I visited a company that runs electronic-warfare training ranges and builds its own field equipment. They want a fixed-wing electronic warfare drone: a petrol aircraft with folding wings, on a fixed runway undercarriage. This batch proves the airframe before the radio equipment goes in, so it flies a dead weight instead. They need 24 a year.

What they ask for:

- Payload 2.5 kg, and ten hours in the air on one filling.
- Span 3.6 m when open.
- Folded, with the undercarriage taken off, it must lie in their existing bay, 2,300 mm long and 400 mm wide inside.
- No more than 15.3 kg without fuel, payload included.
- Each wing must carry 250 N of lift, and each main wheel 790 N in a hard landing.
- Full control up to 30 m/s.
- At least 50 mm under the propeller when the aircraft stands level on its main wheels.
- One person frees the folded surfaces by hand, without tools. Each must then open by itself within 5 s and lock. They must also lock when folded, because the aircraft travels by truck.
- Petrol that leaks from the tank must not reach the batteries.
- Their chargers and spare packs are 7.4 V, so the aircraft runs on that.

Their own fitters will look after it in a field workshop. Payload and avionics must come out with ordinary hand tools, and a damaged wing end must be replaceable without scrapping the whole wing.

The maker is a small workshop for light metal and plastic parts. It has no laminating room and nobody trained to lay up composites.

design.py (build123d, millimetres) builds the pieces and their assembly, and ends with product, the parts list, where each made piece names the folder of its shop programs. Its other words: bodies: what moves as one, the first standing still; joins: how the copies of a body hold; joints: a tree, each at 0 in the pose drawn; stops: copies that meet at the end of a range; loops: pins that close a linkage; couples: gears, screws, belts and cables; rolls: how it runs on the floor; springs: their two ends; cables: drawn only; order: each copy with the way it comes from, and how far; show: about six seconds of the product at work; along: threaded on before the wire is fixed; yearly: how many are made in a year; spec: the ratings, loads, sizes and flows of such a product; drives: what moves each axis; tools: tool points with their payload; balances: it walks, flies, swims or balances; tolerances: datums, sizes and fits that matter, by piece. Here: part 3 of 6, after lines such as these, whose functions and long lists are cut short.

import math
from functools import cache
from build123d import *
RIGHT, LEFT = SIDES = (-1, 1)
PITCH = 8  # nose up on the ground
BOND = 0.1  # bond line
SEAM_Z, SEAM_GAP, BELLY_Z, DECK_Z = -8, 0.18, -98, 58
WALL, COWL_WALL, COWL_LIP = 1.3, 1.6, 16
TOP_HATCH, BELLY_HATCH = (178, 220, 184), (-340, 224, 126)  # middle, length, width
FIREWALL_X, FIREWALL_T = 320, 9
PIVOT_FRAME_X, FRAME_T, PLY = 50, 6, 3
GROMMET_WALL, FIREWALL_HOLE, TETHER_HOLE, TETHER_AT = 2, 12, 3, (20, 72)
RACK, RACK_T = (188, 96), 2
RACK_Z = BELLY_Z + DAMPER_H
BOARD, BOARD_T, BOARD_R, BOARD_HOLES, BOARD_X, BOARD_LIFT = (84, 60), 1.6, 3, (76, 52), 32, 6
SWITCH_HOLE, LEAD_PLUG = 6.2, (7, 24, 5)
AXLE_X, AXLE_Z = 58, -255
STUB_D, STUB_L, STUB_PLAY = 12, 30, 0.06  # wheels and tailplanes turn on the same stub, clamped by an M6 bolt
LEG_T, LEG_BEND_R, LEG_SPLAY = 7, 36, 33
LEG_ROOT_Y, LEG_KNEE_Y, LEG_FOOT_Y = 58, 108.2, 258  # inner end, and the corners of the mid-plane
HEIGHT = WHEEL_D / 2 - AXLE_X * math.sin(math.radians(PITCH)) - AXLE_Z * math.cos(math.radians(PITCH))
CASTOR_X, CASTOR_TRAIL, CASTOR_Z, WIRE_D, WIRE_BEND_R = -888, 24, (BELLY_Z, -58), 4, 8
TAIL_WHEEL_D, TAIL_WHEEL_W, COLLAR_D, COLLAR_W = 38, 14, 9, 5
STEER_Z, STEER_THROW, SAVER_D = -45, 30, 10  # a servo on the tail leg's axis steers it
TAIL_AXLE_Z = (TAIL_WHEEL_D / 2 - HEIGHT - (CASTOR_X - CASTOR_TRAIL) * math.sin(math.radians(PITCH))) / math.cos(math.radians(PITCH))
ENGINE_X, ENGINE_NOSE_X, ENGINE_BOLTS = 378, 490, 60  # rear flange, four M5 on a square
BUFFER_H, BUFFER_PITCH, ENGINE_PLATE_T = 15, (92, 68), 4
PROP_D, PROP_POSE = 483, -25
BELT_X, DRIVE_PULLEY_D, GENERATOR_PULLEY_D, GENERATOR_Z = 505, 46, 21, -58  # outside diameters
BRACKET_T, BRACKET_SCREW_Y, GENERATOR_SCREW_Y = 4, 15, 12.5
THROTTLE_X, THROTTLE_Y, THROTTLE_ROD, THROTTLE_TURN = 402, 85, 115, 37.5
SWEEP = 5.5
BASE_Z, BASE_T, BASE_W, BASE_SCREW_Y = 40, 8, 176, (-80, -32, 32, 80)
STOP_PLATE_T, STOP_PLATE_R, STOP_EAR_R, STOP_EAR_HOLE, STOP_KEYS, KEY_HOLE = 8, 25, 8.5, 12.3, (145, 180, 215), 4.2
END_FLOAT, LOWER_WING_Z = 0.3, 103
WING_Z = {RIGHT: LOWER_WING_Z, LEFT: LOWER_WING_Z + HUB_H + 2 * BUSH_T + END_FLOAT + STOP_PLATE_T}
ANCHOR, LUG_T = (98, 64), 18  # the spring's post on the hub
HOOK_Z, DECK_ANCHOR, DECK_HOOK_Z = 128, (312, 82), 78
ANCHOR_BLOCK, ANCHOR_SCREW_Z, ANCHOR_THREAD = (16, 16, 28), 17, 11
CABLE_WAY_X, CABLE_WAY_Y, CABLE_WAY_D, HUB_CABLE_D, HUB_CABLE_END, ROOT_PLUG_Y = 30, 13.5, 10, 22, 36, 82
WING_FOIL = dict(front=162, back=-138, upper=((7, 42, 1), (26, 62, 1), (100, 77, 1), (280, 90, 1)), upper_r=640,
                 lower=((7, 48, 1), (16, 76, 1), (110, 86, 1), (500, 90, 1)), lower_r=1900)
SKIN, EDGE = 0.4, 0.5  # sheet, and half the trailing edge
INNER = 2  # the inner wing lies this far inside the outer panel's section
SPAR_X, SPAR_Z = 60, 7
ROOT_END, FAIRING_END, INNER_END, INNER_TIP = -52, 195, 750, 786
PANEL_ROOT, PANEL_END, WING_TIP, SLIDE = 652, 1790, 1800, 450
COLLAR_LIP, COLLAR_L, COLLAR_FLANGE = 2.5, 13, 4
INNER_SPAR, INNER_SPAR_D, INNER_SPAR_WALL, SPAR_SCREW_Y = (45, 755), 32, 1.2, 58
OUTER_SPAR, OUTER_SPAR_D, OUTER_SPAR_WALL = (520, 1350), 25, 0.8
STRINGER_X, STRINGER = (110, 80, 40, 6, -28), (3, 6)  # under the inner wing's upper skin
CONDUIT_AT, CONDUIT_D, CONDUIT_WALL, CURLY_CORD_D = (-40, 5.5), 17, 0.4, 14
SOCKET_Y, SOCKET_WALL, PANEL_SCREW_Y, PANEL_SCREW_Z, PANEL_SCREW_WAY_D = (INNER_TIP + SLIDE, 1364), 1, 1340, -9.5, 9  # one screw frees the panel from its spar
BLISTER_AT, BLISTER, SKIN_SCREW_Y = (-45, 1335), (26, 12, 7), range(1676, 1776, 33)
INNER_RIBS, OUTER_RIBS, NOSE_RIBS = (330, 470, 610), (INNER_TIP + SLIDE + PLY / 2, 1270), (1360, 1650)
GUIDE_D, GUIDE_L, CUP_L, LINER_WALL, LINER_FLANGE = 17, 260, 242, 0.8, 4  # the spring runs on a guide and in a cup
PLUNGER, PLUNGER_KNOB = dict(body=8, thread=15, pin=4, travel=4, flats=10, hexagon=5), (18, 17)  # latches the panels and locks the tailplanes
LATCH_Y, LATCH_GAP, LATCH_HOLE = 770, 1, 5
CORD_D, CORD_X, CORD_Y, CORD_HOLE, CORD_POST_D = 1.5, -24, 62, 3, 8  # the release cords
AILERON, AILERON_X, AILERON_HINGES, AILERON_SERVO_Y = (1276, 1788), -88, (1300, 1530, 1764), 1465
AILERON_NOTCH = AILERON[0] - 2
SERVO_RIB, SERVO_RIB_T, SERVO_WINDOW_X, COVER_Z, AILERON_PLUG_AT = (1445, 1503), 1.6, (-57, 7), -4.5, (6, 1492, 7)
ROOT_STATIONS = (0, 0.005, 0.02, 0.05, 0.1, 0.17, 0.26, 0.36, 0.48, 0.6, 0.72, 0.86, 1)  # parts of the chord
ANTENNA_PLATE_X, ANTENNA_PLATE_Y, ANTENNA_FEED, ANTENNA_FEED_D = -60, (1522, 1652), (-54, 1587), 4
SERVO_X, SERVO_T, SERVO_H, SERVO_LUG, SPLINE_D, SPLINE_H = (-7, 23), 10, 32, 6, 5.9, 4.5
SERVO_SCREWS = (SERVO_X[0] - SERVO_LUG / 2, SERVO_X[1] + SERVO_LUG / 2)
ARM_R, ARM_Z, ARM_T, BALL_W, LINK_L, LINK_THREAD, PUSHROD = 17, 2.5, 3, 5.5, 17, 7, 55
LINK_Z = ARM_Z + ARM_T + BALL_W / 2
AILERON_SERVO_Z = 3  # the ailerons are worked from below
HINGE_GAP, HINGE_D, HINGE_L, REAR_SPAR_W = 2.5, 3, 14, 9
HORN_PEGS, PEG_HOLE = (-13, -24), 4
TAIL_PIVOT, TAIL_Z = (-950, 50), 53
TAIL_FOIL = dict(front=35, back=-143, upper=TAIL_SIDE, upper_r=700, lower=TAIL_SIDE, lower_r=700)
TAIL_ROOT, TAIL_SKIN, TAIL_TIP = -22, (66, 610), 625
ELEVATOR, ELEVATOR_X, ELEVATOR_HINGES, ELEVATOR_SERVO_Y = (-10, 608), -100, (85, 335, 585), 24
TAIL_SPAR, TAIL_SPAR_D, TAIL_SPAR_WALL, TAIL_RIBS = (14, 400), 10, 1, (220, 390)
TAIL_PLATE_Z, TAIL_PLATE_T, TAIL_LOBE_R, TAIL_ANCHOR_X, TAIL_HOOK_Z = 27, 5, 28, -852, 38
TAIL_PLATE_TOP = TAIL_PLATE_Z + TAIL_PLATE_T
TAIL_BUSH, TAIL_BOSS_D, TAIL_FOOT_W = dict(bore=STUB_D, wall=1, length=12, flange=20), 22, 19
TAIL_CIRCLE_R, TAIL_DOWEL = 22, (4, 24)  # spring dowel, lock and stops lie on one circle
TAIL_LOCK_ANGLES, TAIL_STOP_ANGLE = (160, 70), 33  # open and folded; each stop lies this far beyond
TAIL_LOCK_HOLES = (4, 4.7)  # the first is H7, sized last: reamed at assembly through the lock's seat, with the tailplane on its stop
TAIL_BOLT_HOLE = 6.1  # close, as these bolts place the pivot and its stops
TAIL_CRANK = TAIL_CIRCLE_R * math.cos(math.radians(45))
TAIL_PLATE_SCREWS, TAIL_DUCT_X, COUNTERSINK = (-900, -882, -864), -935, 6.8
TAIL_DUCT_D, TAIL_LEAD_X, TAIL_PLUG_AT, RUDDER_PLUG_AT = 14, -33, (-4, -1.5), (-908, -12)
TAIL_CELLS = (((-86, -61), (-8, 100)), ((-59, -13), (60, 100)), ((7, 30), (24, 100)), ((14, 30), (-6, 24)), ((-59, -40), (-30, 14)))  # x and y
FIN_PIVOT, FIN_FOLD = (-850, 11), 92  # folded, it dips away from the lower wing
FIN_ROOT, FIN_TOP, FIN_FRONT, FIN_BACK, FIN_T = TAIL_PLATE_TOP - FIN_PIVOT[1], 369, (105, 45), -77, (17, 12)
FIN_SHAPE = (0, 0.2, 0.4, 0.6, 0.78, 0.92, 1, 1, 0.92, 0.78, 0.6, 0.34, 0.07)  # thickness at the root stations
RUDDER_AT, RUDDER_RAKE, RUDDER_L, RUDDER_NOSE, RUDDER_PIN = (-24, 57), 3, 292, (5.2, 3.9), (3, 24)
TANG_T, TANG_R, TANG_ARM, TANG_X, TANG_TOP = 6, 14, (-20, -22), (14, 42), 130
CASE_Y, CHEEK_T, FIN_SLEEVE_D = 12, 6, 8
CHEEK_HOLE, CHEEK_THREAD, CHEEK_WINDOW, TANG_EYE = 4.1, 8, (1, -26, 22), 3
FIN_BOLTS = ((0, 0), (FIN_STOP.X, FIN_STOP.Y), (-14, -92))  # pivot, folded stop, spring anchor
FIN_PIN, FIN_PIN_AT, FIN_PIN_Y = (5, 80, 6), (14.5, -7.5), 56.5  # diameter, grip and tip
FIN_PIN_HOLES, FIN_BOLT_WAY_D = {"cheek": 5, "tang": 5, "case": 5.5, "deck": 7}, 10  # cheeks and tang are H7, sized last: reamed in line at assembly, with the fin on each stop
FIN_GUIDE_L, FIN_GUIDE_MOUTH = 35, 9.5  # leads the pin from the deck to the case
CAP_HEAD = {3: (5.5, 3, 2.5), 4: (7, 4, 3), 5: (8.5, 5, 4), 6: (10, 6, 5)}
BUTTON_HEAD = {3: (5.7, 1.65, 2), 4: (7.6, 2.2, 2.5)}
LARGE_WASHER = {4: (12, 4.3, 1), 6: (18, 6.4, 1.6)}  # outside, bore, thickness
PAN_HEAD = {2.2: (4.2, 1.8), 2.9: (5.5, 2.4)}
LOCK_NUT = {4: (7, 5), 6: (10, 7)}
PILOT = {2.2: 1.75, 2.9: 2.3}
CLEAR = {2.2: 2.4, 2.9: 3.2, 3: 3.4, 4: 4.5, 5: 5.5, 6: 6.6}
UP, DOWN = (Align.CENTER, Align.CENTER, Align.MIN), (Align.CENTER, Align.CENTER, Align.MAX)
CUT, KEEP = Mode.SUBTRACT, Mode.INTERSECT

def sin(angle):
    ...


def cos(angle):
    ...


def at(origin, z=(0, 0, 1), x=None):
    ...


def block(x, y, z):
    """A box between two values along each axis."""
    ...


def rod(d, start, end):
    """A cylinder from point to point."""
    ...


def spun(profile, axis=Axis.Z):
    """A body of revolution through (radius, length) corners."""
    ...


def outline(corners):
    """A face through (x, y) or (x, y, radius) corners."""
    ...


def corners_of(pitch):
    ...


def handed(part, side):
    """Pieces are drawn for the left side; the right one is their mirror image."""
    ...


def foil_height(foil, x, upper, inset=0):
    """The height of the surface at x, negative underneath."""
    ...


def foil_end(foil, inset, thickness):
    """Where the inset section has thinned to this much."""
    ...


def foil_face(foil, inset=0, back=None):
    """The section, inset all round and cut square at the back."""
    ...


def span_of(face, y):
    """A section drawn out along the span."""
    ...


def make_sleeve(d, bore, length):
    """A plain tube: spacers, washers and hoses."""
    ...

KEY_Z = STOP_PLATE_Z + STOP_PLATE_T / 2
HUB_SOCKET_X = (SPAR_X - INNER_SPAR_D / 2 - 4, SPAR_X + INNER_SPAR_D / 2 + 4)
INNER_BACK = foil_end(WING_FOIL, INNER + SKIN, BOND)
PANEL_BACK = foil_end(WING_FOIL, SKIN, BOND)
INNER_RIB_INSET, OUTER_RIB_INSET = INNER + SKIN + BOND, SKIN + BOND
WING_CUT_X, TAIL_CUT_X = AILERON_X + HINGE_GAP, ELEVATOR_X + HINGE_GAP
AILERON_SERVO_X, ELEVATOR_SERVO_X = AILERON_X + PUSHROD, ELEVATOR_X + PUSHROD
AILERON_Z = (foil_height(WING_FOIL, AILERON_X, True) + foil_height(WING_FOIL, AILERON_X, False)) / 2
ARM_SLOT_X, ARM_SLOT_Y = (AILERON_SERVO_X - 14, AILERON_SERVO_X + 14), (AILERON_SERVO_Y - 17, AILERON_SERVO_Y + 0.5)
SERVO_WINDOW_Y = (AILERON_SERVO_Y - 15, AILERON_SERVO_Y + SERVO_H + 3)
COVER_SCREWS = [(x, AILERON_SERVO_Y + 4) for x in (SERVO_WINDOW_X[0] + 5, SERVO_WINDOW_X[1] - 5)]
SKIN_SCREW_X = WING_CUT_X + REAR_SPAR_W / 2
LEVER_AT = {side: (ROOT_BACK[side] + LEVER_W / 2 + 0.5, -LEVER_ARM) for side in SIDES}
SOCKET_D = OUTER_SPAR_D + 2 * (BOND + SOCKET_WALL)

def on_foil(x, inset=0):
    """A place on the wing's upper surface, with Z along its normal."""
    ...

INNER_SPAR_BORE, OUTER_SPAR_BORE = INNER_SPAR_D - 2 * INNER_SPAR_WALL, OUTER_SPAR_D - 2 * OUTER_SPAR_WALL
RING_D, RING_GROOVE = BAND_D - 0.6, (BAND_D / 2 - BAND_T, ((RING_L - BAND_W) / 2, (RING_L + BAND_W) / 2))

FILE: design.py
@cache
def make_spring_guide():
    """Closes the inner spar's root and keeps the spring off its bore.."""
    r, plug, wall = GUIDE_D / 2, INNER_SPAR_BORE / 2 - BOND, LINER_WALL
    with BuildPart() as guide:
        add(spun([(0, 0), (plug, 0), (plug, LINER_FLANGE), (r, LINER_FLANGE), (r, GUIDE_L - 8), (r - 2, GUIDE_L), (r - 2 - wall, GUIDE_L), (r - wall, GUIDE_L - 8), (r - wall, 1.5), (0, 1.5)]))
    return guide.part


@cache
def make_spring_cup():
    """Closes the outer spar, whose end it pushes, and leads the spring into it.."""
    r, flange, bore = OUTER_SPAR_BORE / 2 - BOND, RING_D / 2, OUTER_SPAR_BORE / 2 - BOND - LINER_WALL
    with BuildPart() as cup:
        add(spun([(bore, 0), (flange - 1, -LINER_FLANGE), (flange, -LINER_FLANGE), (flange, 0), (r, 0), (r, CUP_L - 1), (r - 1, CUP_L), (0, CUP_L), (0, CUP_L - 2), (bore, CUP_L - 2)]))
    return cup.part


PANEL_NUT, PANEL_NUT_Z = (4, 7, 3.2), -10.9  # from the spar's axis


@cache
def make_spar_nose():
    """Leads the outer spar into its socket, and holds the nut for the panel's screw.."""
    r, plug, y = OUTER_SPAR_D / 2 - BOND, OUTER_SPAR_BORE / 2 - BOND, PANEL_SCREW_Y - OUTER_SPAR[1]
    with BuildPart() as nose:
        add(spun([(plug - 1, 2 * y), (plug, 2 * y), (plug, 0), (r, 0), (r, 1), (4, 18), (0, 18), (0, 16.8), (3.3, 16.8), (plug - 1, 2)]).rotate(Axis.X, -90))
        add(rod(12, (0, y, -plug), (0, y, -5)) & rod(2 * plug - 1, (0, 2 * y, 0), (0, 0, 0)))
        with BuildSketch(Plane((0, y, PANEL_NUT_Z + PANEL_NUT[2]))):
            RegularPolygon(PANEL_NUT[1] / 2 + BOND, 6, major_radius=False, rotation=30)
        extrude(amount=-8, mode=CUT)
        add(rod(CLEAR[4], (0, y, -plug), (0, y, 0)), mode=CUT)
    return nose.part

@cache
def make_spar_socket():
    """Bonded in the panel's ribs before the skin goes on."""
    r, bore, (start, end), floor = SOCKET_D / 2, OUTER_SPAR_D / 2 + BOND, SOCKET_Y, foil_height(WING_FOIL, SPAR_X - 7, False, OUTER_RIB_INSET) - SPAR_Z
    with BuildPart() as socket:
        add(rod(SOCKET_D, (0, start, 0), (0, end, 0)))
        add(rod(13, (0, PANEL_SCREW_Y, floor), (0, PANEL_SCREW_Y, 0)))
        add(spun([(0, start), (r - 0.4, start), (bore, start + 2), (bore, end), (0, end)]).rotate(Axis.X, -90), mode=CUT)
        add(rod(CLEAR[4], (0, PANEL_SCREW_Y, floor), (0, PANEL_SCREW_Y, 0)), mode=CUT)
        add(rod(PANEL_SCREW_WAY_D, (0, PANEL_SCREW_Y, floor), (0, PANEL_SCREW_Y, PANEL_SCREW_Z - SPAR_Z)), mode=CUT)
    return socket.part


STRINGER_Y = (FAIRING_END + 10 + BOND, INNER_END - 16 - BOND)


@cache
def make_stringer():
    with BuildPart() as stringer:
        Box(STRINGER[0], STRINGER_Y[1] - STRINGER_Y[0], STRINGER[1], align=DOWN)
    return stringer.part


# inset, front edge and span of the wedges on which the skins are closed
EDGE_STRIPS = {"inner": (INNER_RIB_INSET, -105, (FAIRING_END + BOND, INNER_END - BOND)), "outer": (OUTER_RIB_INSET, -126, (PANEL_ROOT, AILERON_NOTCH))}


def edge_section(kind):
    inset, front, _ = EDGE_STRIPS[kind]
    back = foil_end(WING_FOIL, inset, 0.6)
    return [(x, foil_height(WING_FOIL, x, upper, inset)) for x, upper in ((back, False), (front, False), (front, True), (back, True))]


@cache
def make_edge_strip(kind):
    start, end = EDGE_STRIPS[kind][2]
    with BuildPart() as strip:
        add(span_of(outline(edge_section(kind)), ((start - end) / 2, (end - start) / 2)))
    return strip.part


@cache
def make_blister():
    length, width, height = BLISTER
    with BuildPart() as blister:
        for z, part in ((0, 1), (height * 0.6, 0.8), (height, 0.35)):
            with BuildSketch(Plane.XY.offset(z)):
                Ellipse(part * length / 2, part * width / 2)
        loft()
    return blister.part


def skin(foil, inset, back, y):
    """Sheet wrapped round a section, open at the back."""
    with BuildPart(mode=Mode.PRIVATE) as sheet:
        add(span_of(foil_face(foil, inset, back), y))
        add(span_of(foil_face(foil, inset + SKIN), (y[0] - 1, y[1] + 1)), mode=CUT)
    return sheet.part


@cache
def make_inner_skin():
    half = (INNER_END - FAIRING_END) / 2
    return skin(WING_FOIL, INNER, INNER_BACK + 0.01, (-half, half))


def window(x, y, radius, inset=0):
    return outline([(x[0] + inset, y[0] + inset, radius), (x[1] - inset, y[0] + inset, radius), (x[1] - inset, y[1] - inset, radius), (x[0] + inset, y[1] - inset, radius)])


@cache
def make_outer_skin(side):
    with BuildPart() as sheet:
        add(skin(WING_FOIL, 0, PANEL_BACK + 0.01, (PANEL_ROOT, PANEL_END)))
        add(block((-200, WING_CUT_X), (AILERON_NOTCH, WING_TIP), (-20, 30)), mode=CUT)
        with BuildSketch():
            add(window(SERVO_WINDOW_X, SERVO_WINDOW_Y, 3))
        extrude(amount=-40, mode=CUT)
        add(rod(PANEL_SCREW_WAY_D, (SPAR_X, PANEL_SCREW_Y, -40), (SPAR_X, PANEL_SCREW_Y, 0)), mode=CUT)
        with Locations(*[Pos(0, y, 0) * on_foil(SKIN_SCREW_X) for y in SKIN_SCREW_Y]):
            Cylinder(CLEAR[2.2] / 2, 4, mode=CUT)
        if side == LEFT:
            add(rod(ANTENNA_FEED_D, (*ANTENNA_FEED, 0), (*ANTENNA_FEED, 40)), mode=CUT)
    return handed(sheet.part, side)


@cache
def make_rib(kind):
    foil, inset, back, spar, holes = {
        "inner": (WING_FOIL, INNER_RIB_INSET, EDGE_STRIPS["inner"][1], (SPAR_X, SPAR_Z, INNER_SPAR_D), ((110, 2.5, 50, 16), (3, 3.5, 60, 16), (-68, 3.7, 28, 7))),
        "outer": (WING_FOIL, OUTER_RIB_INSET, EDGE_STRIPS["outer"][1], (SPAR_X, SPAR_Z, SOCKET_D), ((110, 5.5, 44, 22), (10, 6.5, 52, 24), (-50, 5, 44, 13))),
        "nose": (WING_FOIL, OUTER_RIB_INSET, WING_CUT_X + REAR_SPAR_W, (SPAR_X, SPAR_Z, SOCKET_D), ((110, 5.5, 44, 22), (10, 6.5, 52, 24), (-46, 5, 36, 13))),
        "tail": (TAIL_FOIL, OUTER_RIB_INSET, TAIL_CUT_X + REAR_SPAR_W, (0, 0, TAIL_SPAR_D), ((-44, 0, 56, 7),)),
    }[kind]
    with BuildPart() as rib:
        with BuildSketch():
            add(foil_face(foil, inset, back))
            with Locations(spar[:2]):
                Circle(spar[2] / 2 + BOND, mode=CUT)
            for x, z, length, height in holes:
                with Locations((x, z)):
                    SlotOverall(length, height, mode=CUT)
            if kind == "inner":
                with Locations(CONDUIT_AT):
                    Circle(CONDUIT_D / 2 + BOND, mode=CUT)
                for place in (on_foil(x, inset) for x in STRINGER_X):
                    with Locations(Location((place.position.X, place.position.Z), -place.orientation.Y)):
                        Rectangle(STRINGER[0] + 2 * BOND, 2 * STRINGER[1], mode=CUT)
        extrude(amount=PLY / 2, both=True)
    return rib.part


LATCH_X = SPAR_X - OUTER_SPAR_D / 2 - LATCH_GAP - PLUNGER["thread"]
CORD_POST = (CORD_X + (CORD_POST_D + CORD_D) / 2, LATCH_Y - (CORD_POST_D + CORD_D) / 2)


@cache
def make_tip_rib(side):
    """Closes the inner wing, guides the outer spar and carries the latch.."""
    with BuildPart() as rib:
        add(span_of(foil_face(WING_FOIL, INNER_RIB_INSET, -100), (INNER_END - 16, INNER_END)))
        add(span_of(foil_face(WING_FOIL, INNER, -110), (INNER_END, INNER_TIP - 4)))
        add(span_of(foil_face(WING_FOIL, INNER - 0.3, -110), (INNER_TIP - 4, INNER_TIP)))
        hollow = span_of(foil_face(WING_FOIL, INNER_RIB_INSET + 0.9, -98), (INNER_END - 17, INNER_TIP - 1.5))
        hollow -= rod(CONDUIT_D + 5, (CONDUIT_AT[0], INNER_TIP - 8, CONDUIT_AT[1]), (CONDUIT_AT[0], INNER_TIP, CONDUIT_AT[1]))
        hollow -= rod(OUTER_SPAR_D + 4.5, (SPAR_X, 0, SPAR_Z), (SPAR_X, WING_TIP, SPAR_Z))
        hollow -= rod(CORD_POST_D, (*CORD_POST, -30), (*CORD_POST, 40))  # the latch's cord turns round this
        add(hollow - rod(INNER_SPAR_D + 5, (SPAR_X, 0, SPAR_Z), (SPAR_X, INNER_SPAR[1] + 4, SPAR_Z)) - rod(PLUNGER["body"] + 6, (LATCH_X, LATCH_Y, SPAR_Z), (SPAR_X, LATCH_Y, SPAR_Z)), mode=CUT)
        add(rod(INNER_SPAR_D + 2 * BOND, (SPAR_X, INNER_END - 17, SPAR_Z), (SPAR_X, INNER_SPAR[1], SPAR_Z)), mode=CUT)
        add(rod(OUTER_SPAR_D + 0.5, (SPAR_X, INNER_END, SPAR_Z), (SPAR_X, INNER_TIP, SPAR_Z)), mode=CUT)
        with Locations(at((CONDUIT_AT[0], INNER_TIP, CONDUIT_AT[1]), (0, 1, 0))):  # the conduit's seat and its flared mouth
            add(spun([(0, -9), (CONDUIT_D / 2 + BOND, -9), (CONDUIT_D / 2 + BOND, -3), (CONDUIT_D / 2 - CONDUIT_WALL, -3), (CONDUIT_D / 2 + 1.5, 0), (0, 0)]), mode=CUT)
        add(rod(PLUNGER["body"] + 2 * BOND, (SPAR_X, LATCH_Y, SPAR_Z), (LATCH_X - 1, LATCH_Y, SPAR_Z)), mode=CUT)
        add(block((LATCH_X - 46, LATCH_X), (LATCH_Y - 13, LATCH_Y + 13), (-30, SPAR_Z)), mode=CUT)  # the latch goes in from below
    return handed(rib.part, side)


@cache
def make_panel_collar():
    with BuildPart() as collar:
        add(span_of(foil_face(WING_FOIL, -COLLAR_LIP, WING_FOIL["back"] - 5), (-COLLAR_FLANGE, COLLAR_L - COLLAR_FLANGE)))
        add(span_of(foil_face(WING_FOIL, -BOND, WING_FOIL["back"] - 0.5), (0, COLLAR_L)), mode=CUT)
        add(span_of(foil_face(WING_FOIL, INNER - 0.6, INNER_BACK - 1), (-COLLAR_L, 1)), mode=CUT)
    return collar.part


@cache
def make_collar(side):
    return handed(make_panel_collar(), side)


def tip_cap(foil, start, end, radius, spigot_back):
    """A rounded end for a skin, with a spigot that is bonded inside it."""
    with BuildPart(mode=Mode.PRIVATE) as cap:
        back = foil["back"]
        add(Solid.make_loft([Plane.XZ.offset(-y) * foil_face(foil, inset, back + 6 * inset + 0.5 + inset * inset).outer_wire() for y, inset in
                             ((start, 0), (end - radius, 0), (end - radius * 0.5, radius * 0.14), (end - radius * 0.14, radius * 0.5), (end, radius))], ruled=True))
        add(span_of(foil_face(foil, OUTER_RIB_INSET, spigot_back), (start - 10, start)))
        add(span_of(foil_face(foil, OUTER_RIB_INSET + 1.2, spigot_back + 2), (start - 11, start + 1)), mode=CUT)
    return cap.part


PROBE_Y = (PANEL_END + WING_TIP) / 2
PROBE_SOCKET_D, PROBE_SOCKET_X, PROBE_GRIP = 5.6, (116, 160), 0.1  # its bore is this much tighter than the probe


@cache
def make_wing_tip(side):
    with BuildPart() as tip:
        add(tip_cap(WING_FOIL, PANEL_END, WING_TIP, 2, WING_CUT_X + REAR_SPAR_W + BOND))
        add(span_of(foil_face(WING_FOIL, 1.9, -100), (PANEL_END + 0.9, WING_TIP - 1.5)) & block((-100, 120 if side == LEFT else 200), (0, 2000), (-30, 40)), mode=CUT)
        if side == LEFT:
            add(rod(PROBE_SOCKET_D + 2 * BOND, (110, PROBE_Y, 0), (170, PROBE_Y, 0)), mode=CUT)
    return handed(tip.part, side)


@cache
def make_probe_socket():
    """Grips the airspeed probe, which is pulled out by hand before the aircraft goes into its bay."""
    r, bore, (back, front) = PROBE_SOCKET_D / 2, (WIRE_D - PROBE_GRIP) / 2, PROBE_SOCKET_X
    with BuildPart() as socket:
        add(spun([(0, back), (r, back), (r, front), (bore, front), (bore, 120), (0, 120)], Axis.X))
    return socket.part


@cache
def make_airspeed_probe():
    with BuildPart() as probe:
        add(spun([(0, 120), (WIRE_D / 2, 120), (WIRE_D / 2, 203), (1.2, 207), (0.7, 207), (0.7, 190), (0, 190)], Axis.X))
    return probe.part


@cache
def make_plate_antenna():
    x = ANTENNA_PLATE_X
    z = [foil_height(WING_FOIL, p, True) + 0.05 for p in (x, x + 12)]
    with BuildPart() as antenna:
        add(span_of(outline([(x, z[0]), (x + 12, z[1]), (x + 12, z[1] + 1.5), (x + 2, z[0] + 2), (x - 19, z[0] + 22), (x - 20.5, z[0] + 20.5)]), ANTENNA_PLATE_Y))
    return antenna.part


def spar_section(foil, back):
    return [(x, foil_height(foil, x, upper, OUTER_RIB_INSET)) for x, upper in ((back, False), (back + REAR_SPAR_W, False), (back + REAR_SPAR_W, True), (back, True))]


def surface_section(foil, hinge_x, hinge_z):
    """A control surface about its hinge line: a wedge with a double-bevelled nose."""
    nose, shoulder, back = -HINGE_GAP, -HINGE_GAP - (4 if foil is WING_FOIL else 2.5), foil["back"] - hinge_x
    high = lambda x, upper: foil_height(foil, hinge_x + x, upper) - hinge_z
    return [(back, high(back, False)), (shoulder, high(shoulder, False)), (nose, -1.8), (nose, 1.8), (shoulder, high(shoulder, True)), (back, high(back, True))]


# section, span, hinges, height of the hinge line, and the span of the horn's middle
STRIPS = {
    "wing spar": (spar_section(WING_FOIL, WING_CUT_X), (OUTER_RIBS[1] + PLY / 2, PANEL_END), AILERON_HINGES, AILERON_Z, None),
    "tail spar": (spar_section(TAIL_FOIL, TAIL_CUT_X), TAIL_SKIN, ELEVATOR_HINGES, 0, None),
    "aileron": (surface_section(WING_FOIL, AILERON_X, AILERON_Z), AILERON, AILERON_HINGES, 0, AILERON_SERVO_Y - ARM_Z - ARM_T / 2),
    "elevator": (surface_section(TAIL_FOIL, ELEVATOR_X, 0), ELEVATOR, ELEVATOR_HINGES, 0, ELEVATOR_SERVO_Y - ARM_Z - ARM_T / 2),
}


@cache
def make_strip(kind, side):
    """Ailerons, elevators and the rear spars that carry them."""
    section, span, hinges, hinge_z, horn = STRIPS[kind]
    reach = (-HINGE_L - 1, 0) if horn else (section[0][0] - 1, section[1][0] + 1)
    with BuildPart() as strip:
        add(span_of(outline(section), span))
        for y in hinges:
            add(rod(HINGE_D + BOND, (reach[0], y, hinge_z), (reach[1], y, hinge_z)), mode=CUT)
        if horn:
            with Locations(*[(x, horn) for x in HORN_PEGS]):
                Cylinder(PEG_HOLE / 2, 40, mode=CUT)
        if kind == "wing spar":
            with Locations(*[Pos(0, y, 0) * on_foil(SKIN_SCREW_X) for y in SKIN_SCREW_Y]):
                Cylinder(PILOT[2.2] / 2, 8, align=DOWN, mode=CUT)
    return handed(strip.part, side)


@cache
def make_horn(kind):
    """On top of an elevator, or turned over and under an aileron."""
    section = STRIPS[kind][0]
    (x0, z0), (x1, z1) = section[4:] if kind == "elevator" else [(x, -z) for x, z in section[:2]]
    top = lambda x: z0 + (z1 - z0) * (x - x0) / (x1 - x0) + 0.05
    pegs = [p for x in HORN_PEGS for p in ((x + 1.25, top(x + 1.25)), (x + 1.25, top(x) - 5), (x - 1.25, top(x) - 5), (x - 1.25, top(x - 1.25)))]
    with BuildPart() as horn:
        with BuildSketch():
            add(outline([(-8, top(-8)), *pegs, (-30, top(-30)), (-30, top(-30) + 2), (-3, ARM_R + 3.3), (3.6, ARM_R - 2.6)]))
            with Locations((0, ARM_R)):
                Circle(4.5)
                Circle(1.5, mode=CUT)
        extrude(amount=ARM_T / 2, both=True)
    return horn.part


def servo_room(play=0.25, arm=True):
    """The pocket for a servo, in the servo's axes: open to +Y, with seats and pilot holes for its lugs."""
    with BuildPart(mode=Mode.PRIVATE) as room:
        add(block((SERVO_X[0] - play, SERVO_X[1] + play), (-SERVO_T / 2 - play, 30), (-SERVO_H - play, play)))
        add(block((SERVO_X[0] - SERVO_LUG - play, SERVO_X[1] + SERVO_LUG + play), (-1, 30), (-SERVO_H / 2 - 5, -SERVO_H / 2 + 5)))
        if arm:
            add(block((-10, 10), (-SERVO_T / 2 - 0.6, 30), (0, ARM_Z + ARM_T + 1.5)))
        for x in SERVO_SCREWS:
            add(rod(PILOT[2.2], (x, 0, -SERVO_H / 2), (x, -6.2, -SERVO_H / 2)))
    return room.part


@cache
def make_servo_rib(side):
    with BuildPart() as rib:
        add(span_of(foil_face(WING_FOIL, OUTER_RIB_INSET, WING_CUT_X + REAR_SPAR_W), (SERVO_RIB[0], SERVO_RIB[0] + SERVO_RIB_T)))
        add(span_of(foil_face(WING_FOIL, OUTER_RIB_INSET), SERVO_RIB) & block((SERVO_WINDOW_X[0] - 3, SERVO_WINDOW_X[1] + 3), SERVO_RIB, (-30, AILERON_SERVO_Z + 7)))
        add(block((SERVO_WINDOW_X[0] - 4, SERVO_WINDOW_X[1] + 4), (SERVO_RIB[0] + SERVO_RIB_T, AILERON_SERVO_Y - 2), (0, 30)), mode=CUT)
        add(rod(OUTER_SPAR_D, (SPAR_X, SERVO_RIB[0], SPAR_Z), (SPAR_X, SERVO_RIB[1], SPAR_Z)), mode=CUT)  # for the leads
        add(span_of(Pos(110, 5.5) * window((-22, 22), (-11, 11), 10), SERVO_RIB), mode=CUT)
        with Locations(at((AILERON_SERVO_X, AILERON_SERVO_Y, AILERON_SERVO_Z), (0, -1, 0), (1, 0, 0))):
            add(servo_room().mirror(Plane.XZ), mode=CUT)
        add(block((AILERON_SERVO_X - 4, AILERON_SERVO_X + 20), (AILERON_SERVO_Y + 2, AILERON_SERVO_Y + SERVO_H - 2), (0, 19)), mode=CUT)
        add(Solid.extrude(Pos(0, 0, COVER_Z) * window(SERVO_WINDOW_X, SERVO_WINDOW_Y, 3), (0, 0, -20)), mode=CUT)
        add(block(ARM_SLOT_X, (SERVO_WINDOW_Y[0], AILERON_SERVO_Y), (COVER_Z - 1, 1)), mode=CUT)
        add(block((AILERON_SERVO_X + SERVO_X[1], SERVO_WINDOW_X[1] + 4), (AILERON_PLUG_AT[1] - 4, AILERON_PLUG_AT[1] + 4), (-20, AILERON_PLUG_AT[2])), mode=CUT)  # for the servo's plug
        add(block((SERVO_WINDOW_X[0] + 1, AILERON_SERVO_X + SERVO_X[0] - SERVO_LUG - 2), (AILERON_SERVO_Y + 9, SERVO_WINDOW_Y[1] - 3), (-20, 20)), mode=CUT)
        with Locations(*[(x, y, COVER_Z) for x, y in COVER_SCREWS]):
            Cylinder(PILOT[2.2] / 2, 7, align=UP, mode=CUT)
    return handed(rib.part, side)


@cache
def make_servo_cover(side):
    with BuildPart() as cover:
        add(Solid.extrude(Pos(0, 0, COVER_Z) * window(SERVO_WINDOW_X, SERVO_WINDOW_Y, 3, 0.4), (0, 0, -20)))
        add(span_of(foil_face(WING_FOIL), SERVO_RIB), mode=KEEP)
        add(block(ARM_SLOT_X, ARM_SLOT_Y, (-20, 0)), mode=CUT)
        add(span_of(foil_face(WING_FOIL, 1.2), (AILERON_SERVO_Y + 9, SERVO_WINDOW_Y[1] - 2)) & block((SERVO_WINDOW_X[0] + 2, SERVO_WINDOW_X[1] - 2), SERVO_RIB, (-20, 0)), mode=CUT)
        with Locations(*[(x, y, COVER_Z - 2) for x, y in COVER_SCREWS]):
            Cylinder(2.5, 10, align=DOWN, mode=CUT)
            Cylinder(CLEAR[2.2] / 2, 10, mode=CUT)
    return handed(cover.part, side)


# ---------------------------------------------------------------- servos, links and hinges

@cache
def make_servo():
    with BuildPart() as servo:
        add(block(SERVO_X, (-SERVO_T / 2, SERVO_T / 2), (-SERVO_H, 0)))
        fillet(servo.edges().filter_by(Axis.Z), 1)
        with BuildSketch(Plane.XZ):
            with Locations((sum(SERVO_X) / 2, -SERVO_H / 2)):
                SlotOverall(SERVO_X[1] - SERVO_X[0] + 2 * SERVO_LUG, 8)
            with Locations(*[(x, -SERVO_H / 2) for x in SERVO_SCREWS]):
                Circle(CLEAR[2.2] / 2, mode=CUT)
        extrude(amount=1, both=True)
        Cylinder(SPLINE_D / 2 + 0.05, 2.1, align=DOWN, mode=CUT)
    return servo.part


@cache
def make_servo_output(arm):
    """The 25-tooth output spline, bare or with its arm along +Y."""
    with BuildPart() as output:
        add(rod(SPLINE_D, (0, 0, -2), (0, 0, SPLINE_H)))
        if arm:
            add(rod(9.6, (0, 0, 0.5), (0, 0, ARM_Z + ARM_T)))
            with BuildSketch(Plane.XY.offset(ARM_Z)):
                with Locations((0, ARM_R / 2)):
                    SlotCenterToCenter(ARM_R, 7, rotation=90)
                with Locations((0, ARM_R)):
                    Circle(1.5, mode=CUT)
            extrude(amount=ARM_T)
    return output.part


@cache
def make_link_ball():
    with BuildPart() as ball:
        Sphere(3.2)
        Cylinder(2.2, BALL_W)
        add(block((-4, 4), (-4, 4), (-BALL_W / 2, BALL_W / 2)), mode=KEEP)
        Cylinder(1.525, 2 * BALL_W, mode=CUT)
    return ball.part


@cache
def make_ball_link():
    with BuildPart() as link:
        Cylinder(4.5, 3.6)
        add(spun([(0, 3.6), (1.7, 3.6), (2.5, 8), (2.5, LINK_L), (1.5, LINK_L), (1.5, LINK_L - LINK_THREAD - 1), (0, LINK_L - LINK_THREAD - 1)], Axis.X))
        Sphere(3.25, mode=CUT)
    return link.part


@cache
def make_hinge_fork():
    with BuildPart() as fork:
        add(rod(HINGE_D, (0, 0, 0), (HINGE_GAP + REAR_SPAR_W, 0, 0)))
        add(rod(4, (0, -2, 0), (0, 2, 0)))
        add(block((-3, 2.2), (-0.75, 0.75), (-3, 3)), mode=CUT)
        add(rod(1.3, (0, -3, 0), (0, 3, 0)), mode=CUT)
    return fork.part


@cache
def make_hinge_tongue():
    with BuildPart() as tongue:
        add(rod(HINGE_D, (-HINGE_L, 0, 0), (0.2 - HINGE_GAP, 0, 0)))
        add(block((-HINGE_GAP, 0), (-0.68, 0.68), (-1.2, 1.2)))
        add(rod(3.6, (0, -0.68, 0), (0, 0.68, 0)))
        add(rod(1.2, (0, -2, 0), (0, 2, 0)))
    return tongue.part


# ---------------------------------------------------------------- tail

TAIL_FOOT = TAIL_PLATE_TOP - TAIL_Z  # the tail plate's top, from the tailplane's chord plane
TAIL_BOSS_Z = (TAIL_FOOT + TAIL_BUSH["wall"], TAIL_FOOT + STUB_L - END_FLOAT - TAIL_BUSH["wall"])
TAIL_LOCK_Z = TAIL_BOSS_Z[0] + PLUNGER["thread"]


def on_tail_circle(angle, side=LEFT):
    return TAIL_CIRCLE_R * cos(angle), side * TAIL_CIRCLE_R * sin(angle)


TAIL_LOCK_AT = on_tail_circle(TAIL_LOCK_ANGLES[0])
TAIL_STOP_ANGLES = (TAIL_LOCK_ANGLES[0] + TAIL_STOP_ANGLE, TAIL_LOCK_ANGLES[1] - TAIL_STOP_ANGLE)


@cache
def make_tail_root(side):
    foot, top = TAIL_BOSS_Z
    with BuildPart() as root:
        add(span_of(foil_face(TAIL_FOIL, 0, TAIL_CUT_X), (TAIL_ROOT, TAIL_SKIN[0])))
        with BuildSketch(Plane.XY.offset(-20)):  # the corners clear the fin as the halves swing
            add(outline([(TAIL_CUT_X - 1, ELEVATOR[0]), (-30, TAIL_ROOT, 30), (TAIL_FOIL["front"] + 1, TAIL_ROOT, 20), (TAIL_FOIL["front"] + 1, 100), (TAIL_CUT_X - 1, 100)]))
        extrude(amount=40, mode=KEEP)
        add(span_of(foil_face(TAIL_FOIL, OUTER_RIB_INSET, TAIL_CUT_X + REAR_SPAR_W + BOND), (TAIL_SKIN[0], TAIL_SKIN[0] + 16)))
        add(rod(TAIL_BOSS_D, (0, 0, foot), (0, 0, top)))
        with BuildSketch(Plane.XY.offset(foot)):  # a foot carries the lock and meets the stops
            SlotCenterPoint(Vector(TAIL_LOCK_AT) / 2, TAIL_LOCK_AT, TAIL_FOOT_W)
        extrude(amount=-foot)
        with Locations(*[(*on_tail_circle(TAIL_LOCK_ANGLES[0] + way * TAIL_STOP_ANGLE), TAIL_FOOT) for way in (-1, 1)]):
            Cylinder(CAP_HEAD[6][0] / 2 + 0.02, CAP_HEAD[6][1] + 0.8, align=UP, mode=CUT)
        add(rod(STUB_D + 2 * TAIL_BUSH["wall"] + BOND, (0, 0, -30), (0, 0, 30)), mode=CUT)
        add(rod(TAIL_BUSH["flange"] + 1, (0, 0, top), (0, 0, 30)), mode=CUT)
        add(rod(PLUNGER["body"] + 2 * BOND, (*TAIL_LOCK_AT, -30), (*TAIL_LOCK_AT, 0)), mode=CUT)
        add(rod(PLUNGER["flats"] + 3, (*TAIL_LOCK_AT, TAIL_LOCK_Z), (*TAIL_LOCK_AT, 30)), mode=CUT)
        add(rod(TAIL_DOWEL[0] + BOND, (TAIL_CRANK, -TAIL_CRANK, -30), (TAIL_CRANK, -TAIL_CRANK, TAIL_FOOT + 0.5 + TAIL_DOWEL[1])), mode=CUT)
        add(rod(TAIL_SPAR_D + BOND, (0, TAIL_SPAR[0], 0), (0, 100, 0)), mode=CUT)
        with Locations(at((ELEVATOR_SERVO_X, ELEVATOR_SERVO_Y, 0), (0, -1, 0), (1, 0, 0))):
            add(servo_room(), mode=CUT)
        add(rod(5, (TAIL_LEAD_X, TAIL_ROOT - 1, 1), (TAIL_LEAD_X, ELEVATOR_SERVO_Y + 1, 1)), mode=CUT)  # the lead's way
        add(block((TAIL_LEAD_X - 4, TAIL_LEAD_X + 4), (TAIL_ROOT - 1, TAIL_PLUG_AT[0] + LEAD_PLUG[1] / 2 + 3), (TAIL_PLUG_AT[1], 20)), mode=CUT)  # its plug lies open here
        for x, y in TAIL_CELLS:  # each is open at one end, for the powder
            add(span_of(foil_face(TAIL_FOIL, OUTER_RIB_INSET + 1), y) & block(x, y, (-20, 20)), mode=CUT)
    return handed(root.part, side)


@cache
def make_tail_skin():
    half = (TAIL_SKIN[1] - TAIL_SKIN[0]) / 2
    return skin(TAIL_FOIL, 0, TAIL_CUT_X, (-half, half))


@cache
def make_tail_tip():
    """One piece for both sides, turned over for the right one."""
    with BuildPart() as tip:
        add(tip_cap(TAIL_FOIL, TAIL_SKIN[1], TAIL_TIP, 1.8, TAIL_CUT_X + REAR_SPAR_W + BOND))
        add(span_of(foil_face(TAIL_FOIL, 1.9, -86), (TAIL_SKIN[1], TAIL_TIP - 2)), mode=CUT)
    return tip.part


@cache
def make_tail_plate():
    x, y = TAIL_PIVOT
    ear, spine = y - TAIL_CRANK, CASE_Y + 3
    with BuildPart() as plate:
        with BuildSketch():
            half = [(FIN_PIVOT[0], CASE_Y - CHEEK_T), (FIN_PIVOT[0], spine), (TAIL_ANCHOR_X + 7, ear - 8, 4), (TAIL_ANCHOR_X + 7, ear + 7, 6), (TAIL_ANCHOR_X - 7, ear + 7, 6),
                    (TAIL_ANCHOR_X - 16, spine + 3, 8), (x + 46, spine + 3, 12), (x + TAIL_LOBE_R - 2, ear, 12), (x + TAIL_LOBE_R - 2, y + TAIL_LOBE_R - 1, 20), (x - TAIL_LOBE_R, y + TAIL_LOBE_R - 1, 26),
                    (x - TAIL_LOBE_R - 1, ear, 10), (x - 10, spine - 4, 10)]
            add(outline([(-888, CASE_Y - CHEEK_T, 3), *half, *[(c[0], -c[1], *c[2:]) for c in half[::-1]], (-888, CHEEK_T - CASE_Y, 3)]))
            with Locations((TAIL_DUCT_X, 0)):
                Circle(TAIL_DUCT_D / 2, mode=CUT)
            for side in SIDES:
                with Locations((x, side * y)):
                    with Locations((0, 0), *[on_tail_circle(angle, side) for angle in TAIL_STOP_ANGLES]):
                        Circle(TAIL_BOLT_HOLE / 2, mode=CUT)
                    for angle, d in zip(TAIL_LOCK_ANGLES, TAIL_LOCK_HOLES):
                        with Locations(on_tail_circle(angle, side)):
                            Circle(d / 2, mode=CUT)
                with Locations((TAIL_ANCHOR_X, side * ear)):
                    Circle(2, mode=CUT)
        extrude(amount=TAIL_PLATE_T)
        with Locations(*[(screw, side * (CASE_Y - CHEEK_T / 2), TAIL_PLATE_T) for screw in TAIL_PLATE_SCREWS for side in SIDES]):
            CounterSinkHole(CLEAR[3] / 2, COUNTERSINK / 2, counter_sink_angle=90)
    return plate.part


@cache
def make_grommet(d, t):
    r = d / 2
    with BuildPart() as grommet:
        add(spun([(r - GROMMET_WALL, -1.5), (r, -1.5), (r + 0.6, 0), (r, 0), (r, t), (r + 1.5, t), (r + 1.5, t + 1), (r + 1, t + 1.5), (r - GROMMET_WALL, t + 1.5)]))
    return grommet.part


CHEEK_TOP = TAIL_PLATE_Z - FIN_PIVOT[1]


@cache
def make_fin_cheek():
    with BuildPart() as cheek:
        with BuildSketch():
            add(outline([(-55, CHEEK_TOP), (10, CHEEK_TOP), (19.5, 4, 6), (17.5, -53, 6), (3, -56, 8), (-7, -99, 6), (-21, -99, 6), (-14, -40, 20), (-22, 2, 6), (-55, 3, 3)]))
            with Locations(*FIN_BOLTS):
                Circle(CHEEK_HOLE / 2, mode=CUT)
            with Locations(FIN_PIN_AT):
                Circle(FIN_PIN_HOLES["cheek"] / 2, mode=CUT)
            with Locations(CHEEK_WINDOW[:2]):
                Circle(CHEEK_WINDOW[2] / 2, mode=CUT)
        extrude(amount=CHEEK_T / 2, both=True)
        for x in TAIL_PLATE_SCREWS:
            add(rod(3, (x - FIN_PIVOT[0], CHEEK_TOP, 0), (x - FIN_PIVOT[0], CHEEK_TOP - CHEEK_THREAD, 0)), mode=CUT)
    return cheek.part


def tang_blade(play=0):
    return outline([(0, -TANG_R), (16, -12.5), (TANG_X[1] + play, 6), (TANG_X[1] + play, TANG_TOP + play, 4), (TANG_X[0] + 10 - play, TANG_TOP + play, 4), (TANG_X[0] - play, FIN_ROOT),
                    (0, FIN_ROOT - 1)])


TANG_PIN_HOLES = [tuple(Vector(FIN_PIN_AT).rotate(Axis.Z, angle))[:2] for angle in (0, FIN_FOLD)]  # upright and folded


@cache
def make_fin_tang():
    with BuildPart() as tang:
        with BuildSketch():
            add(tang_blade())
            Circle(TANG_R)
            SlotCenterPoint(Vector(TANG_ARM) / 2, TANG_ARM, 9)
            Circle(FIN_SLEEVE_D / 2, mode=CUT)
            with Locations(TANG_ARM):
                Circle(TANG_EYE / 2, mode=CUT)
            with Locations(*TANG_PIN_HOLES):
                Circle(FIN_PIN_HOLES["tang"] / 2, mode=CUT)
            with Locations((TANG_X[1] - 10, TANG_TOP - 42)):
                SlotOverall(70, 8, rotation=90, mode=CUT)
        extrude(amount=TANG_T / 2, both=True)
    return tang.part


@cache
def make_fin_pin():  # its sprung ball, just past the grip, is left out
    r, tip = FIN_PIN[0] / 2 - 0.02, -FIN_PIN[1] - FIN_PIN[2]
    with BuildPart() as pin:
        add(spun([(0, tip), (r - 0.8, tip), (r, tip + 1.5), (r, 0), (5, 0), (5, 1.5), (2.5, 2.5), (2.5, 6), (5, 7.5), (5, 9), (4, 10), (0, 10)]))
    return pin.part


@cache
def make_fin_pin_guide():
    bore, mouth = FIN_PIN_HOLES["case"] / 2, FIN_GUIDE_MOUTH / 2
    with BuildPart() as guide:
        add(spun([(bore, 0), (7, 0), (7, 1.5), (bore + 1, 1.5), (bore + 1, FIN_GUIDE_L - 8), (mouth + 1, FIN_GUIDE_L), (mouth, FIN_GUIDE_L), (bore, FIN_GUIDE_L - 8)]))
    return guide.part


def fin_body(z, inset=0):
    sections = []
    for level in z:
        t = (level - FIN_ROOT) / (FIN_TOP - FIN_ROOT)
        front, half = FIN_FRONT[0] + (FIN_FRONT[1] - FIN_FRONT[0]) * t - 3 * inset, (FIN_T[0] + (FIN_T[1] - FIN_T[0]) * t) / 2 - inset
        right = [Vector(front + (FIN_BACK - front) * part, -half * shape, level) for part, shape in zip(ROOT_STATIONS, FIN_SHAPE)]
        points = [*right[::-1], *[Vector(p.X, -p.Y, p.Z) for p in right[1:]]]
        steps = [-math.sqrt(p) for p in ROOT_STATIONS[::-1]] + [math.sqrt(p) for p in ROOT_STATIONS[1:]]
        sections.append(Wire([Edge.make_spline(points, parameters=steps), Edge.make_line(points[-1], points[0])]))
    return Solid.make_loft(sections, ruled=True)


RUDDER = at((RUDDER_AT[0], 0, RUDDER_AT[1]), (-sin(RUDDER_RAKE), 0, cos(RUDDER_RAKE)), (cos(RUDDER_RAKE), 0, sin(RUDDER_RAKE)))  # Z is the hinge line

@cache
def make_fin():
    with BuildPart() as fin:
        add(fin_body((FIN_ROOT, FIN_TOP)))
        with BuildSketch(Plane.XZ):
            add(outline([(FIN_BACK - 5, 0), (FIN_FRONT[0] + 9, 0), (FIN_FRONT[0] + 9, FIN_ROOT - 9), (FIN_FRONT[0] + 0.5, FIN_ROOT), (FIN_FRONT[1] + 0.5, FIN_TOP + 0.2, 8), (FIN_BACK - 5, FIN_TOP + 0.2)]))
        extrude(amount=FIN_T[0], both=True, mode=KEEP)
        with BuildPart(mode=Mode.PRIVATE) as hollow:  # one cell ahead of the tang and above it, open below for the powder
            add(fin_body((FIN_ROOT - 1, FIN_TOP - 3), 1.1))
            with BuildSketch(Plane.XZ):
                add(outline([(TANG_X[1] + 3, 0), (150, 0), (150, 400), (RUDDER_AT[0] - 8, 400), (RUDDER_AT[0] + 10, RUDDER_AT[1] + 8), (TANG_X[0], RUDDER_AT[1] + 8), (TANG_X[0] + 6, TANG_TOP + 4), (TANG_X[1] + 3, TANG_TOP + 4)]))
            extrude(amount=FIN_T[0], both=True, mode=KEEP)
        add(hollow.part, mode=CUT)
        with BuildSketch(Plane.XZ):
            add(tang_blade(BOND))
        extrude(amount=TANG_T / 2 + BOND, both=True, mode=CUT)
        with Locations(RUDDER):
            add(block((SERVO_X[0] - 1.5, SERVO_X[1] + 5), (0, SERVO_T / 2 + 2.2), (-SERVO_H - 1.5, 0)))  # a blister behind the servo
            add(block((-90, RUDDER_NOSE[0] + 1), (-20, 20), (0, RUDDER_L + 0.6)), mode=CUT)
            add(servo_room(arm=False).mirror(Plane.XZ), mode=CUT)
            add(rod(RUDDER_PIN[0] + 0.05, (0, 0, RUDDER_L), (0, 0, RUDDER_L + 40)), mode=CUT)
            add(block((10, 16), (-12, 2.5), (-50, -SERVO_H)), mode=CUT)  # the lead's way
    return fin.part


@cache
def make_rudder():
    with BuildPart() as rudder:
        for z, nose in zip((0.5, RUDDER_L), RUDDER_NOSE):
            chord = (RUDDER_AT[0] - FIN_BACK - z * sin(RUDDER_RAKE)) / cos(RUDDER_RAKE)
            with BuildSketch(Plane.XY.offset(z)):
                with BuildLine():
                    arc = CenterArc((0, 0), nose, -96, 192)
                    Polyline(arc @ 1, (-chord, 0.6), (-chord, -0.6), arc @ 0)
                make_face()
        loft(ruled=True)
        for z, nose, back in ((0, RUDDER_NOSE[0], 36), (RUDDER_L - 14, RUDDER_NOSE[1], 24)):  # hollow, open below for the powder
            with BuildSketch(Plane.XY.offset(z)):
                Polygon((-4.5, -nose * 0.7), (-4.5, nose * 0.7), (-back, 0.7), (-back, -0.7), align=None)
        loft(ruled=True, mode=CUT)
        add(rod(SPLINE_D + BOND, (0, 0, 0), (0, 0, SPLINE_H + 0.5)), mode=CUT)  # potted on the servo's spline
        add(rod(RUDDER_PIN[0] + 0.25, (0, 0, RUDDER_L - 10), (0, 0, RUDDER_L)), mode=CUT)
    return rudder.part


# ---------------------------------------------------------------- standard fasteners

@cache
def make_screw(head, d, length):
    """A socket screw; head is CAP_HEAD's or BUTTON_HEAD's row."""
    across, high, key = head
    crown = [(across / 2, high * 0.9), (across * 0.45, high)] if high >= d else [(across / 2, high * 0.15), (across * 0.44, high * 0.5), (across * 0.26, high)]
    with BuildPart() as screw:
        add(spun([(0, -length), (d * 0.38, -length), (d / 2, d * 0.12 - length), (d / 2, 0), (across / 2, 0), *crown, (0, high)]))
        with BuildSketch(Plane.XY.offset(high)):
            RegularPolygon(key / 2, 6, major_radius=False)
        extrude(amount=-high * 0.55, mode=CUT)
    return screw.part


def cap_screw(d, length):
    return make_screw(CAP_HEAD[d], d, length)


def button_screw(d, length):
    return make_screw(BUTTON_HEAD[d], d, length)


@cache
def make_countersunk_screw(length):  # M3
    with BuildPart() as screw:
        add(spun([(0, -length), (1.2, -length), (1.5, 0.3 - length), (1.5, -1.86), (3.36, 0), (0, 0)]))
        with BuildSketch():
            RegularPolygon(1, 6, major_radius=False)
        extrude(amount=-1.3, mode=CUT)
    return screw.part


@cache
def make_tapping_screw(d, length):
    across, high = PAN_HEAD[d]
    with BuildPart() as screw:
        add(spun([(0, -length), (d * 0.1, -length), (d / 2, d * 0.8 - length), (d / 2, 0), (across / 2, 0), (across / 2, high * 0.58), (across / 3, high), (0, high)]))
        with BuildSketch(Plane.XY.offset(high)):
            Rectangle(d, d / 5)
            Rectangle(d / 5, d)
        extrude(amount=-high / 2, mode=CUT)
    return screw.part


@cache
def make_stud(d, length):
    """Threaded rod, set screws and dowels, from z = 0 down."""
    with BuildPart() as stud:
        Cylinder(d / 2, length, align=DOWN)
        chamfer(stud.edges().filter_by(GeomType.CIRCLE), d / 10)
    return stud.part


def make_dowel(d, length):
    with BuildPart() as dowel:
        with Locations((0, 0, length)):
            add(make_stud(d, length))
    return dowel.part


@cache
def make_nut(d, flats, high, insert=0):
    with BuildPart() as nut:
        with BuildSketch():
            RegularPolygon(flats / 2, 6, major_radius=False)
        extrude(amount=high - insert)
        Cylinder(flats * 0.45, high, align=UP)
        Cylinder(d / 2, high, align=UP, mode=CUT)
    return nut.part


def lock_nut(d):
    return make_nut(d, *LOCK_NUT[d], 1.8)


def large_washer(d):
    return make_sleeve(*LARGE_WASHER[d])

# ---------------------------------------------------------------- where the pieces go

AIR = Pos(0, 0, HEIGHT) * Rot(0, 0, -90) * Rot(0, -PITCH, 0)
WING = {side: AIR * Pos(0, 0, WING_Z[side]) * Rot(0, 0, side * SWEEP) for side in SIDES}
TAIL = {side: AIR * Pos(TAIL_PIVOT[0], side * TAIL_PIVOT[1], TAIL_Z) for side in SIDES}
FIN = AIR * Pos(FIN_PIVOT[0], 0, FIN_PIVOT[1])
CASTOR = AIR * Pos(CASTOR_X, 0, 0)
BELLY = AIR * Pos(BELLY_HATCH[0], 0, 0)
PROP = AIR * Rot(PROP_POSE, 0, 0)
OVER = Rot(180, 0, 0)
TURNED = {RIGHT: OVER, LEFT: Location()}
END_FOR_END = {RIGHT: Rot(0, 0, 180), LEFT: Location()}
BOARD_Z = RACK_Z + RACK_T + BOARD_LIFT
WHEEL_Y = LEG_FOOT_Y + LEG_T / 2 + STUB_L / 2
WASHER_T = {d: size[2] for d, size in LARGE_WASHER.items()}


def fore(x, y=0, z=0, way=1):
    """Z points forward, or aft; Y stays up."""
    return at((x, y, z), (way, 0, 0), (0, way, 0))


def abeam(x, y, z, way=-1):
    """Z points to the right, or to the left; Y stays up."""
    return at((x, y, z), (0, way, 0), (-way, 0, 0))


def servo_at(x, y, z, way):
    """The spline points to the right or left; the case runs forward."""
    return at((x, y, z), (0, way, 0), (1, 0, 0))


def spot(frame, *point):
    return [round(v, 3) for v in (frame * Pos(*point)).position]


def way(frame, *direction):
    return [round(v, 6) for v in (frame * Pos(*direction)).position - frame.position]


def stretched(start, end, hooks):
    """The place and length of a pull spring's coils between two pins."""
    line = Vector(end) - Vector(start)
    return at(Vector(start) + line.normalized() * hooks[0], line), round(line.length - sum(hooks), 2)


def coil(spring, length):
    """A coil spring is drawn as the tube that it fills"""
    return make_sleeve(spring["outer"], spring["outer"] - 2 * spring["wire"], length)


STRUT_EYES = {side: (AIR * Pos(DECK_ANCHOR[0], side * DECK_ANCHOR[1], DECK_HOOK_Z), WING[side] * Pos(ANCHOR[0], side * ANCHOR[1], HOOK_Z - WING_Z[side]) * TURNED[-side]) for side in SIDES}
TAIL_HOOKS = {side: (spot(AIR, TAIL_ANCHOR_X, side * (TAIL_PIVOT[1] - TAIL_CRANK), TAIL_HOOK_Z), spot(TAIL[side], TAIL_CRANK, -side * TAIL_CRANK, TAIL_HOOK_Z - TAIL_Z)) for side in SIDES}
FIN_HOOKS = (spot(FIN, FIN_BOLTS[2][0], 0, FIN_BOLTS[2][1]), spot(FIN, TANG_ARM[0], 0, TANG_ARM[1]))
TAIL_COILS = {side: stretched(*TAIL_HOOKS[side], (1.2, 0)) for side in SIDES}
FIN_COILS = stretched(*FIN_HOOKS, (1.2, 3.4))
SLIDE_SPRING_Y = (INNER_SPAR[0] + LINER_FLANGE, OUTER_SPAR[0] + CUP_L - 2)
SLIDE_SPRING_L = SLIDE_SPRING_Y[1] - SLIDE_SPRING_Y[0]
CONDUIT_Y = (FAIRING_END - 4, INNER_TIP - 3)


def strut_end(side, end):
    """At the deck (0) or at the hub (1): Z points to the other eye."""
    here, there = (STRUT_EYES[side][k].position for k in (end, 1 - end))
    along, up = (there - here).normalized(), Vector(way(AIR, 0, 0, 1))
    return at(here, along, up - along * up.dot(along))


# Each linkage is a parallelogram: its axes, the servo's spline, the far pivot, and the way the spline points
LINKAGES = {
    "right aileron": (WING[RIGHT], (AILERON_SERVO_X, -AILERON_SERVO_Y, AILERON_SERVO_Z), (AILERON_X, AILERON_Z), 1),
    "left aileron": (WING[LEFT], (AILERON_SERVO_X, AILERON_SERVO_Y, AILERON_SERVO_Z), (AILERON_X, AILERON_Z), -1),
    "right elevator": (TAIL[RIGHT], (ELEVATOR_SERVO_X, -ELEVATOR_SERVO_Y, 0), (ELEVATOR_X, 0), 1),
    "left elevator": (TAIL[LEFT], (ELEVATOR_SERVO_X, ELEVATOR_SERVO_Y, 0), (ELEVATOR_X, 0), -1),
    "throttle": (AIR, (THROTTLE_X - THROTTLE_ROD, THROTTLE_Y, 0), (THROTTLE_X, 0), 1),
}


def arm_way(name):
    """The arms point up, but down under the wings."""
    return -1 if "aileron" in name else 1


def link_ends(name):
    """Both balls of a pushrod: X along the rod toward the other ball, Z along the screw."""
    frame, (x, y, z), far, out = LINKAGES[name]
    ends = [Vector(px, y + out * LINK_Z, pz + arm_way(name) * ARM_R) for px, pz in ((x, z), far)]
    return [frame * at(a, (0, out, 0), b - a) for a, b in (ends, ends[::-1])]


def pushrod(name, length):
    near, far = link_ends(name)
    return near * at((((far.position - near.position).length + length) / 2, 0, 0), (1, 0, 0))


def lug_screws(name):
    frame, (x, y, z), _, out = LINKAGES[name]
    return [frame * Pos(x + lug, y - out * SERVO_H / 2, z) * TURNED[arm_way(name)] * Pos(0, 0, 1) for lug in SERVO_SCREWS]


HINGES = [WING[side] * Pos(AILERON_X, side * y, AILERON_Z) for side in SIDES for y in AILERON_HINGES]
HINGES += [TAIL[side] * Pos(ELEVATOR_X, side * y, 0) for side in SIDES for y in ELEVATOR_HINGES]
COLLARS = [CASTOR * Pos(0, 0, z) for z in (CASTOR_Z[1] + 0.2, CASTOR_Z[0] - COLLAR_W)]  # the first is the servo saver's
COLLARS += [CASTOR * abeam(-CASTOR_TRAIL, side * (TAIL_WHEEL_W / 2 + 0.2), TAIL_AXLE_Z, side) for side in SIDES]
STEER = CASTOR * at((0, 0, STEER_Z), (0, 0, -1), (0, 1, 0))
LEVERS = {side: WING[side] * Pos(LEVER_AT[side][0], side * LEVER_AT[side][1], SPAR_Z) for side in SIDES}
PLUGS = {
    **{("root", side): WING[side] * at((HUB_SOCKET_X[0], side * ROOT_PLUG_Y, SPAR_Z), (-1, 0, 0), (0, 0, side)) for side in SIDES},
    **{("aileron", side): WING[side] * at((AILERON_PLUG_AT[0], side * AILERON_PLUG_AT[1], AILERON_PLUG_AT[2]), (0, 0, -1), (0, -1, 0)) for side in SIDES},
    **{("elevator", side): TAIL[side] * Pos(TAIL_LEAD_X, side * TAIL_PLUG_AT[0], TAIL_PLUG_AT[1]) * END_FOR_END[side] for side in SIDES},
    ("rudder", RIGHT): AIR * Pos(*RUDDER_PLUG_AT, TAIL_PLATE_TOP) * Rot(0, 0, -90),
}  # Y points toward the load
STUBS = [AIR * abeam(AXLE_X, side * (LEG_FOOT_Y + LEG_T / 2), AXLE_Z, side) for side in SIDES] + [TAIL[side] * Pos(0, 0, TAIL_FOOT) for side in SIDES]
TAIL_STOPS = [TAIL[side] * Pos(*on_tail_circle(angle, side), TAIL_FOOT) for side in SIDES for angle in TAIL_STOP_ANGLES]
KEYS = [AIR * at((STOP_PLATE_R * cos(angle), STOP_PLATE_R * sin(angle), KEY_Z), (cos(angle), sin(angle), 0)) for angle in STOP_KEYS]

# Faces of plywood that take a large washer
FRAME_SEATS = [AIR * fore(end * (PIVOT_FRAME_X + FRAME_T), y, BASE_Z + BASE_T / 2, end) for end in (-1, 1) for y in BASE_SCREW_Y]
ANCHOR_SEATS = [AIR * fore(FIREWALL_X + FIREWALL_T, side * DECK_ANCHOR[1], DECK_Z - WALL - ANCHOR_SCREW_Z) for side in SIDES]
FIN_SEATS = {side: [FIN * abeam(x, side * (CASE_Y + PLY), z, side) for x, z in FIN_BOLTS] for side in SIDES}
BUFFER_SEATS = [AIR * fore(FIREWALL_X, y, z, -1) for y, z in corners_of(BUFFER_PITCH)]
ON_WASHER = {d: Pos(0, 0, t) for d, t in WASHER_T.items()}

GENERATOR_SEATS = [AIR * fore(ENGINE_NOSE_X + BRACKET_T, side * GENERATOR_SCREW_Y, GENERATOR_Z) for side in SIDES]
BRACKET_SEATS = [AIR * fore(ENGINE_NOSE_X + BRACKET_T, side * BRACKET_SCREW_Y) for side in SIDES]
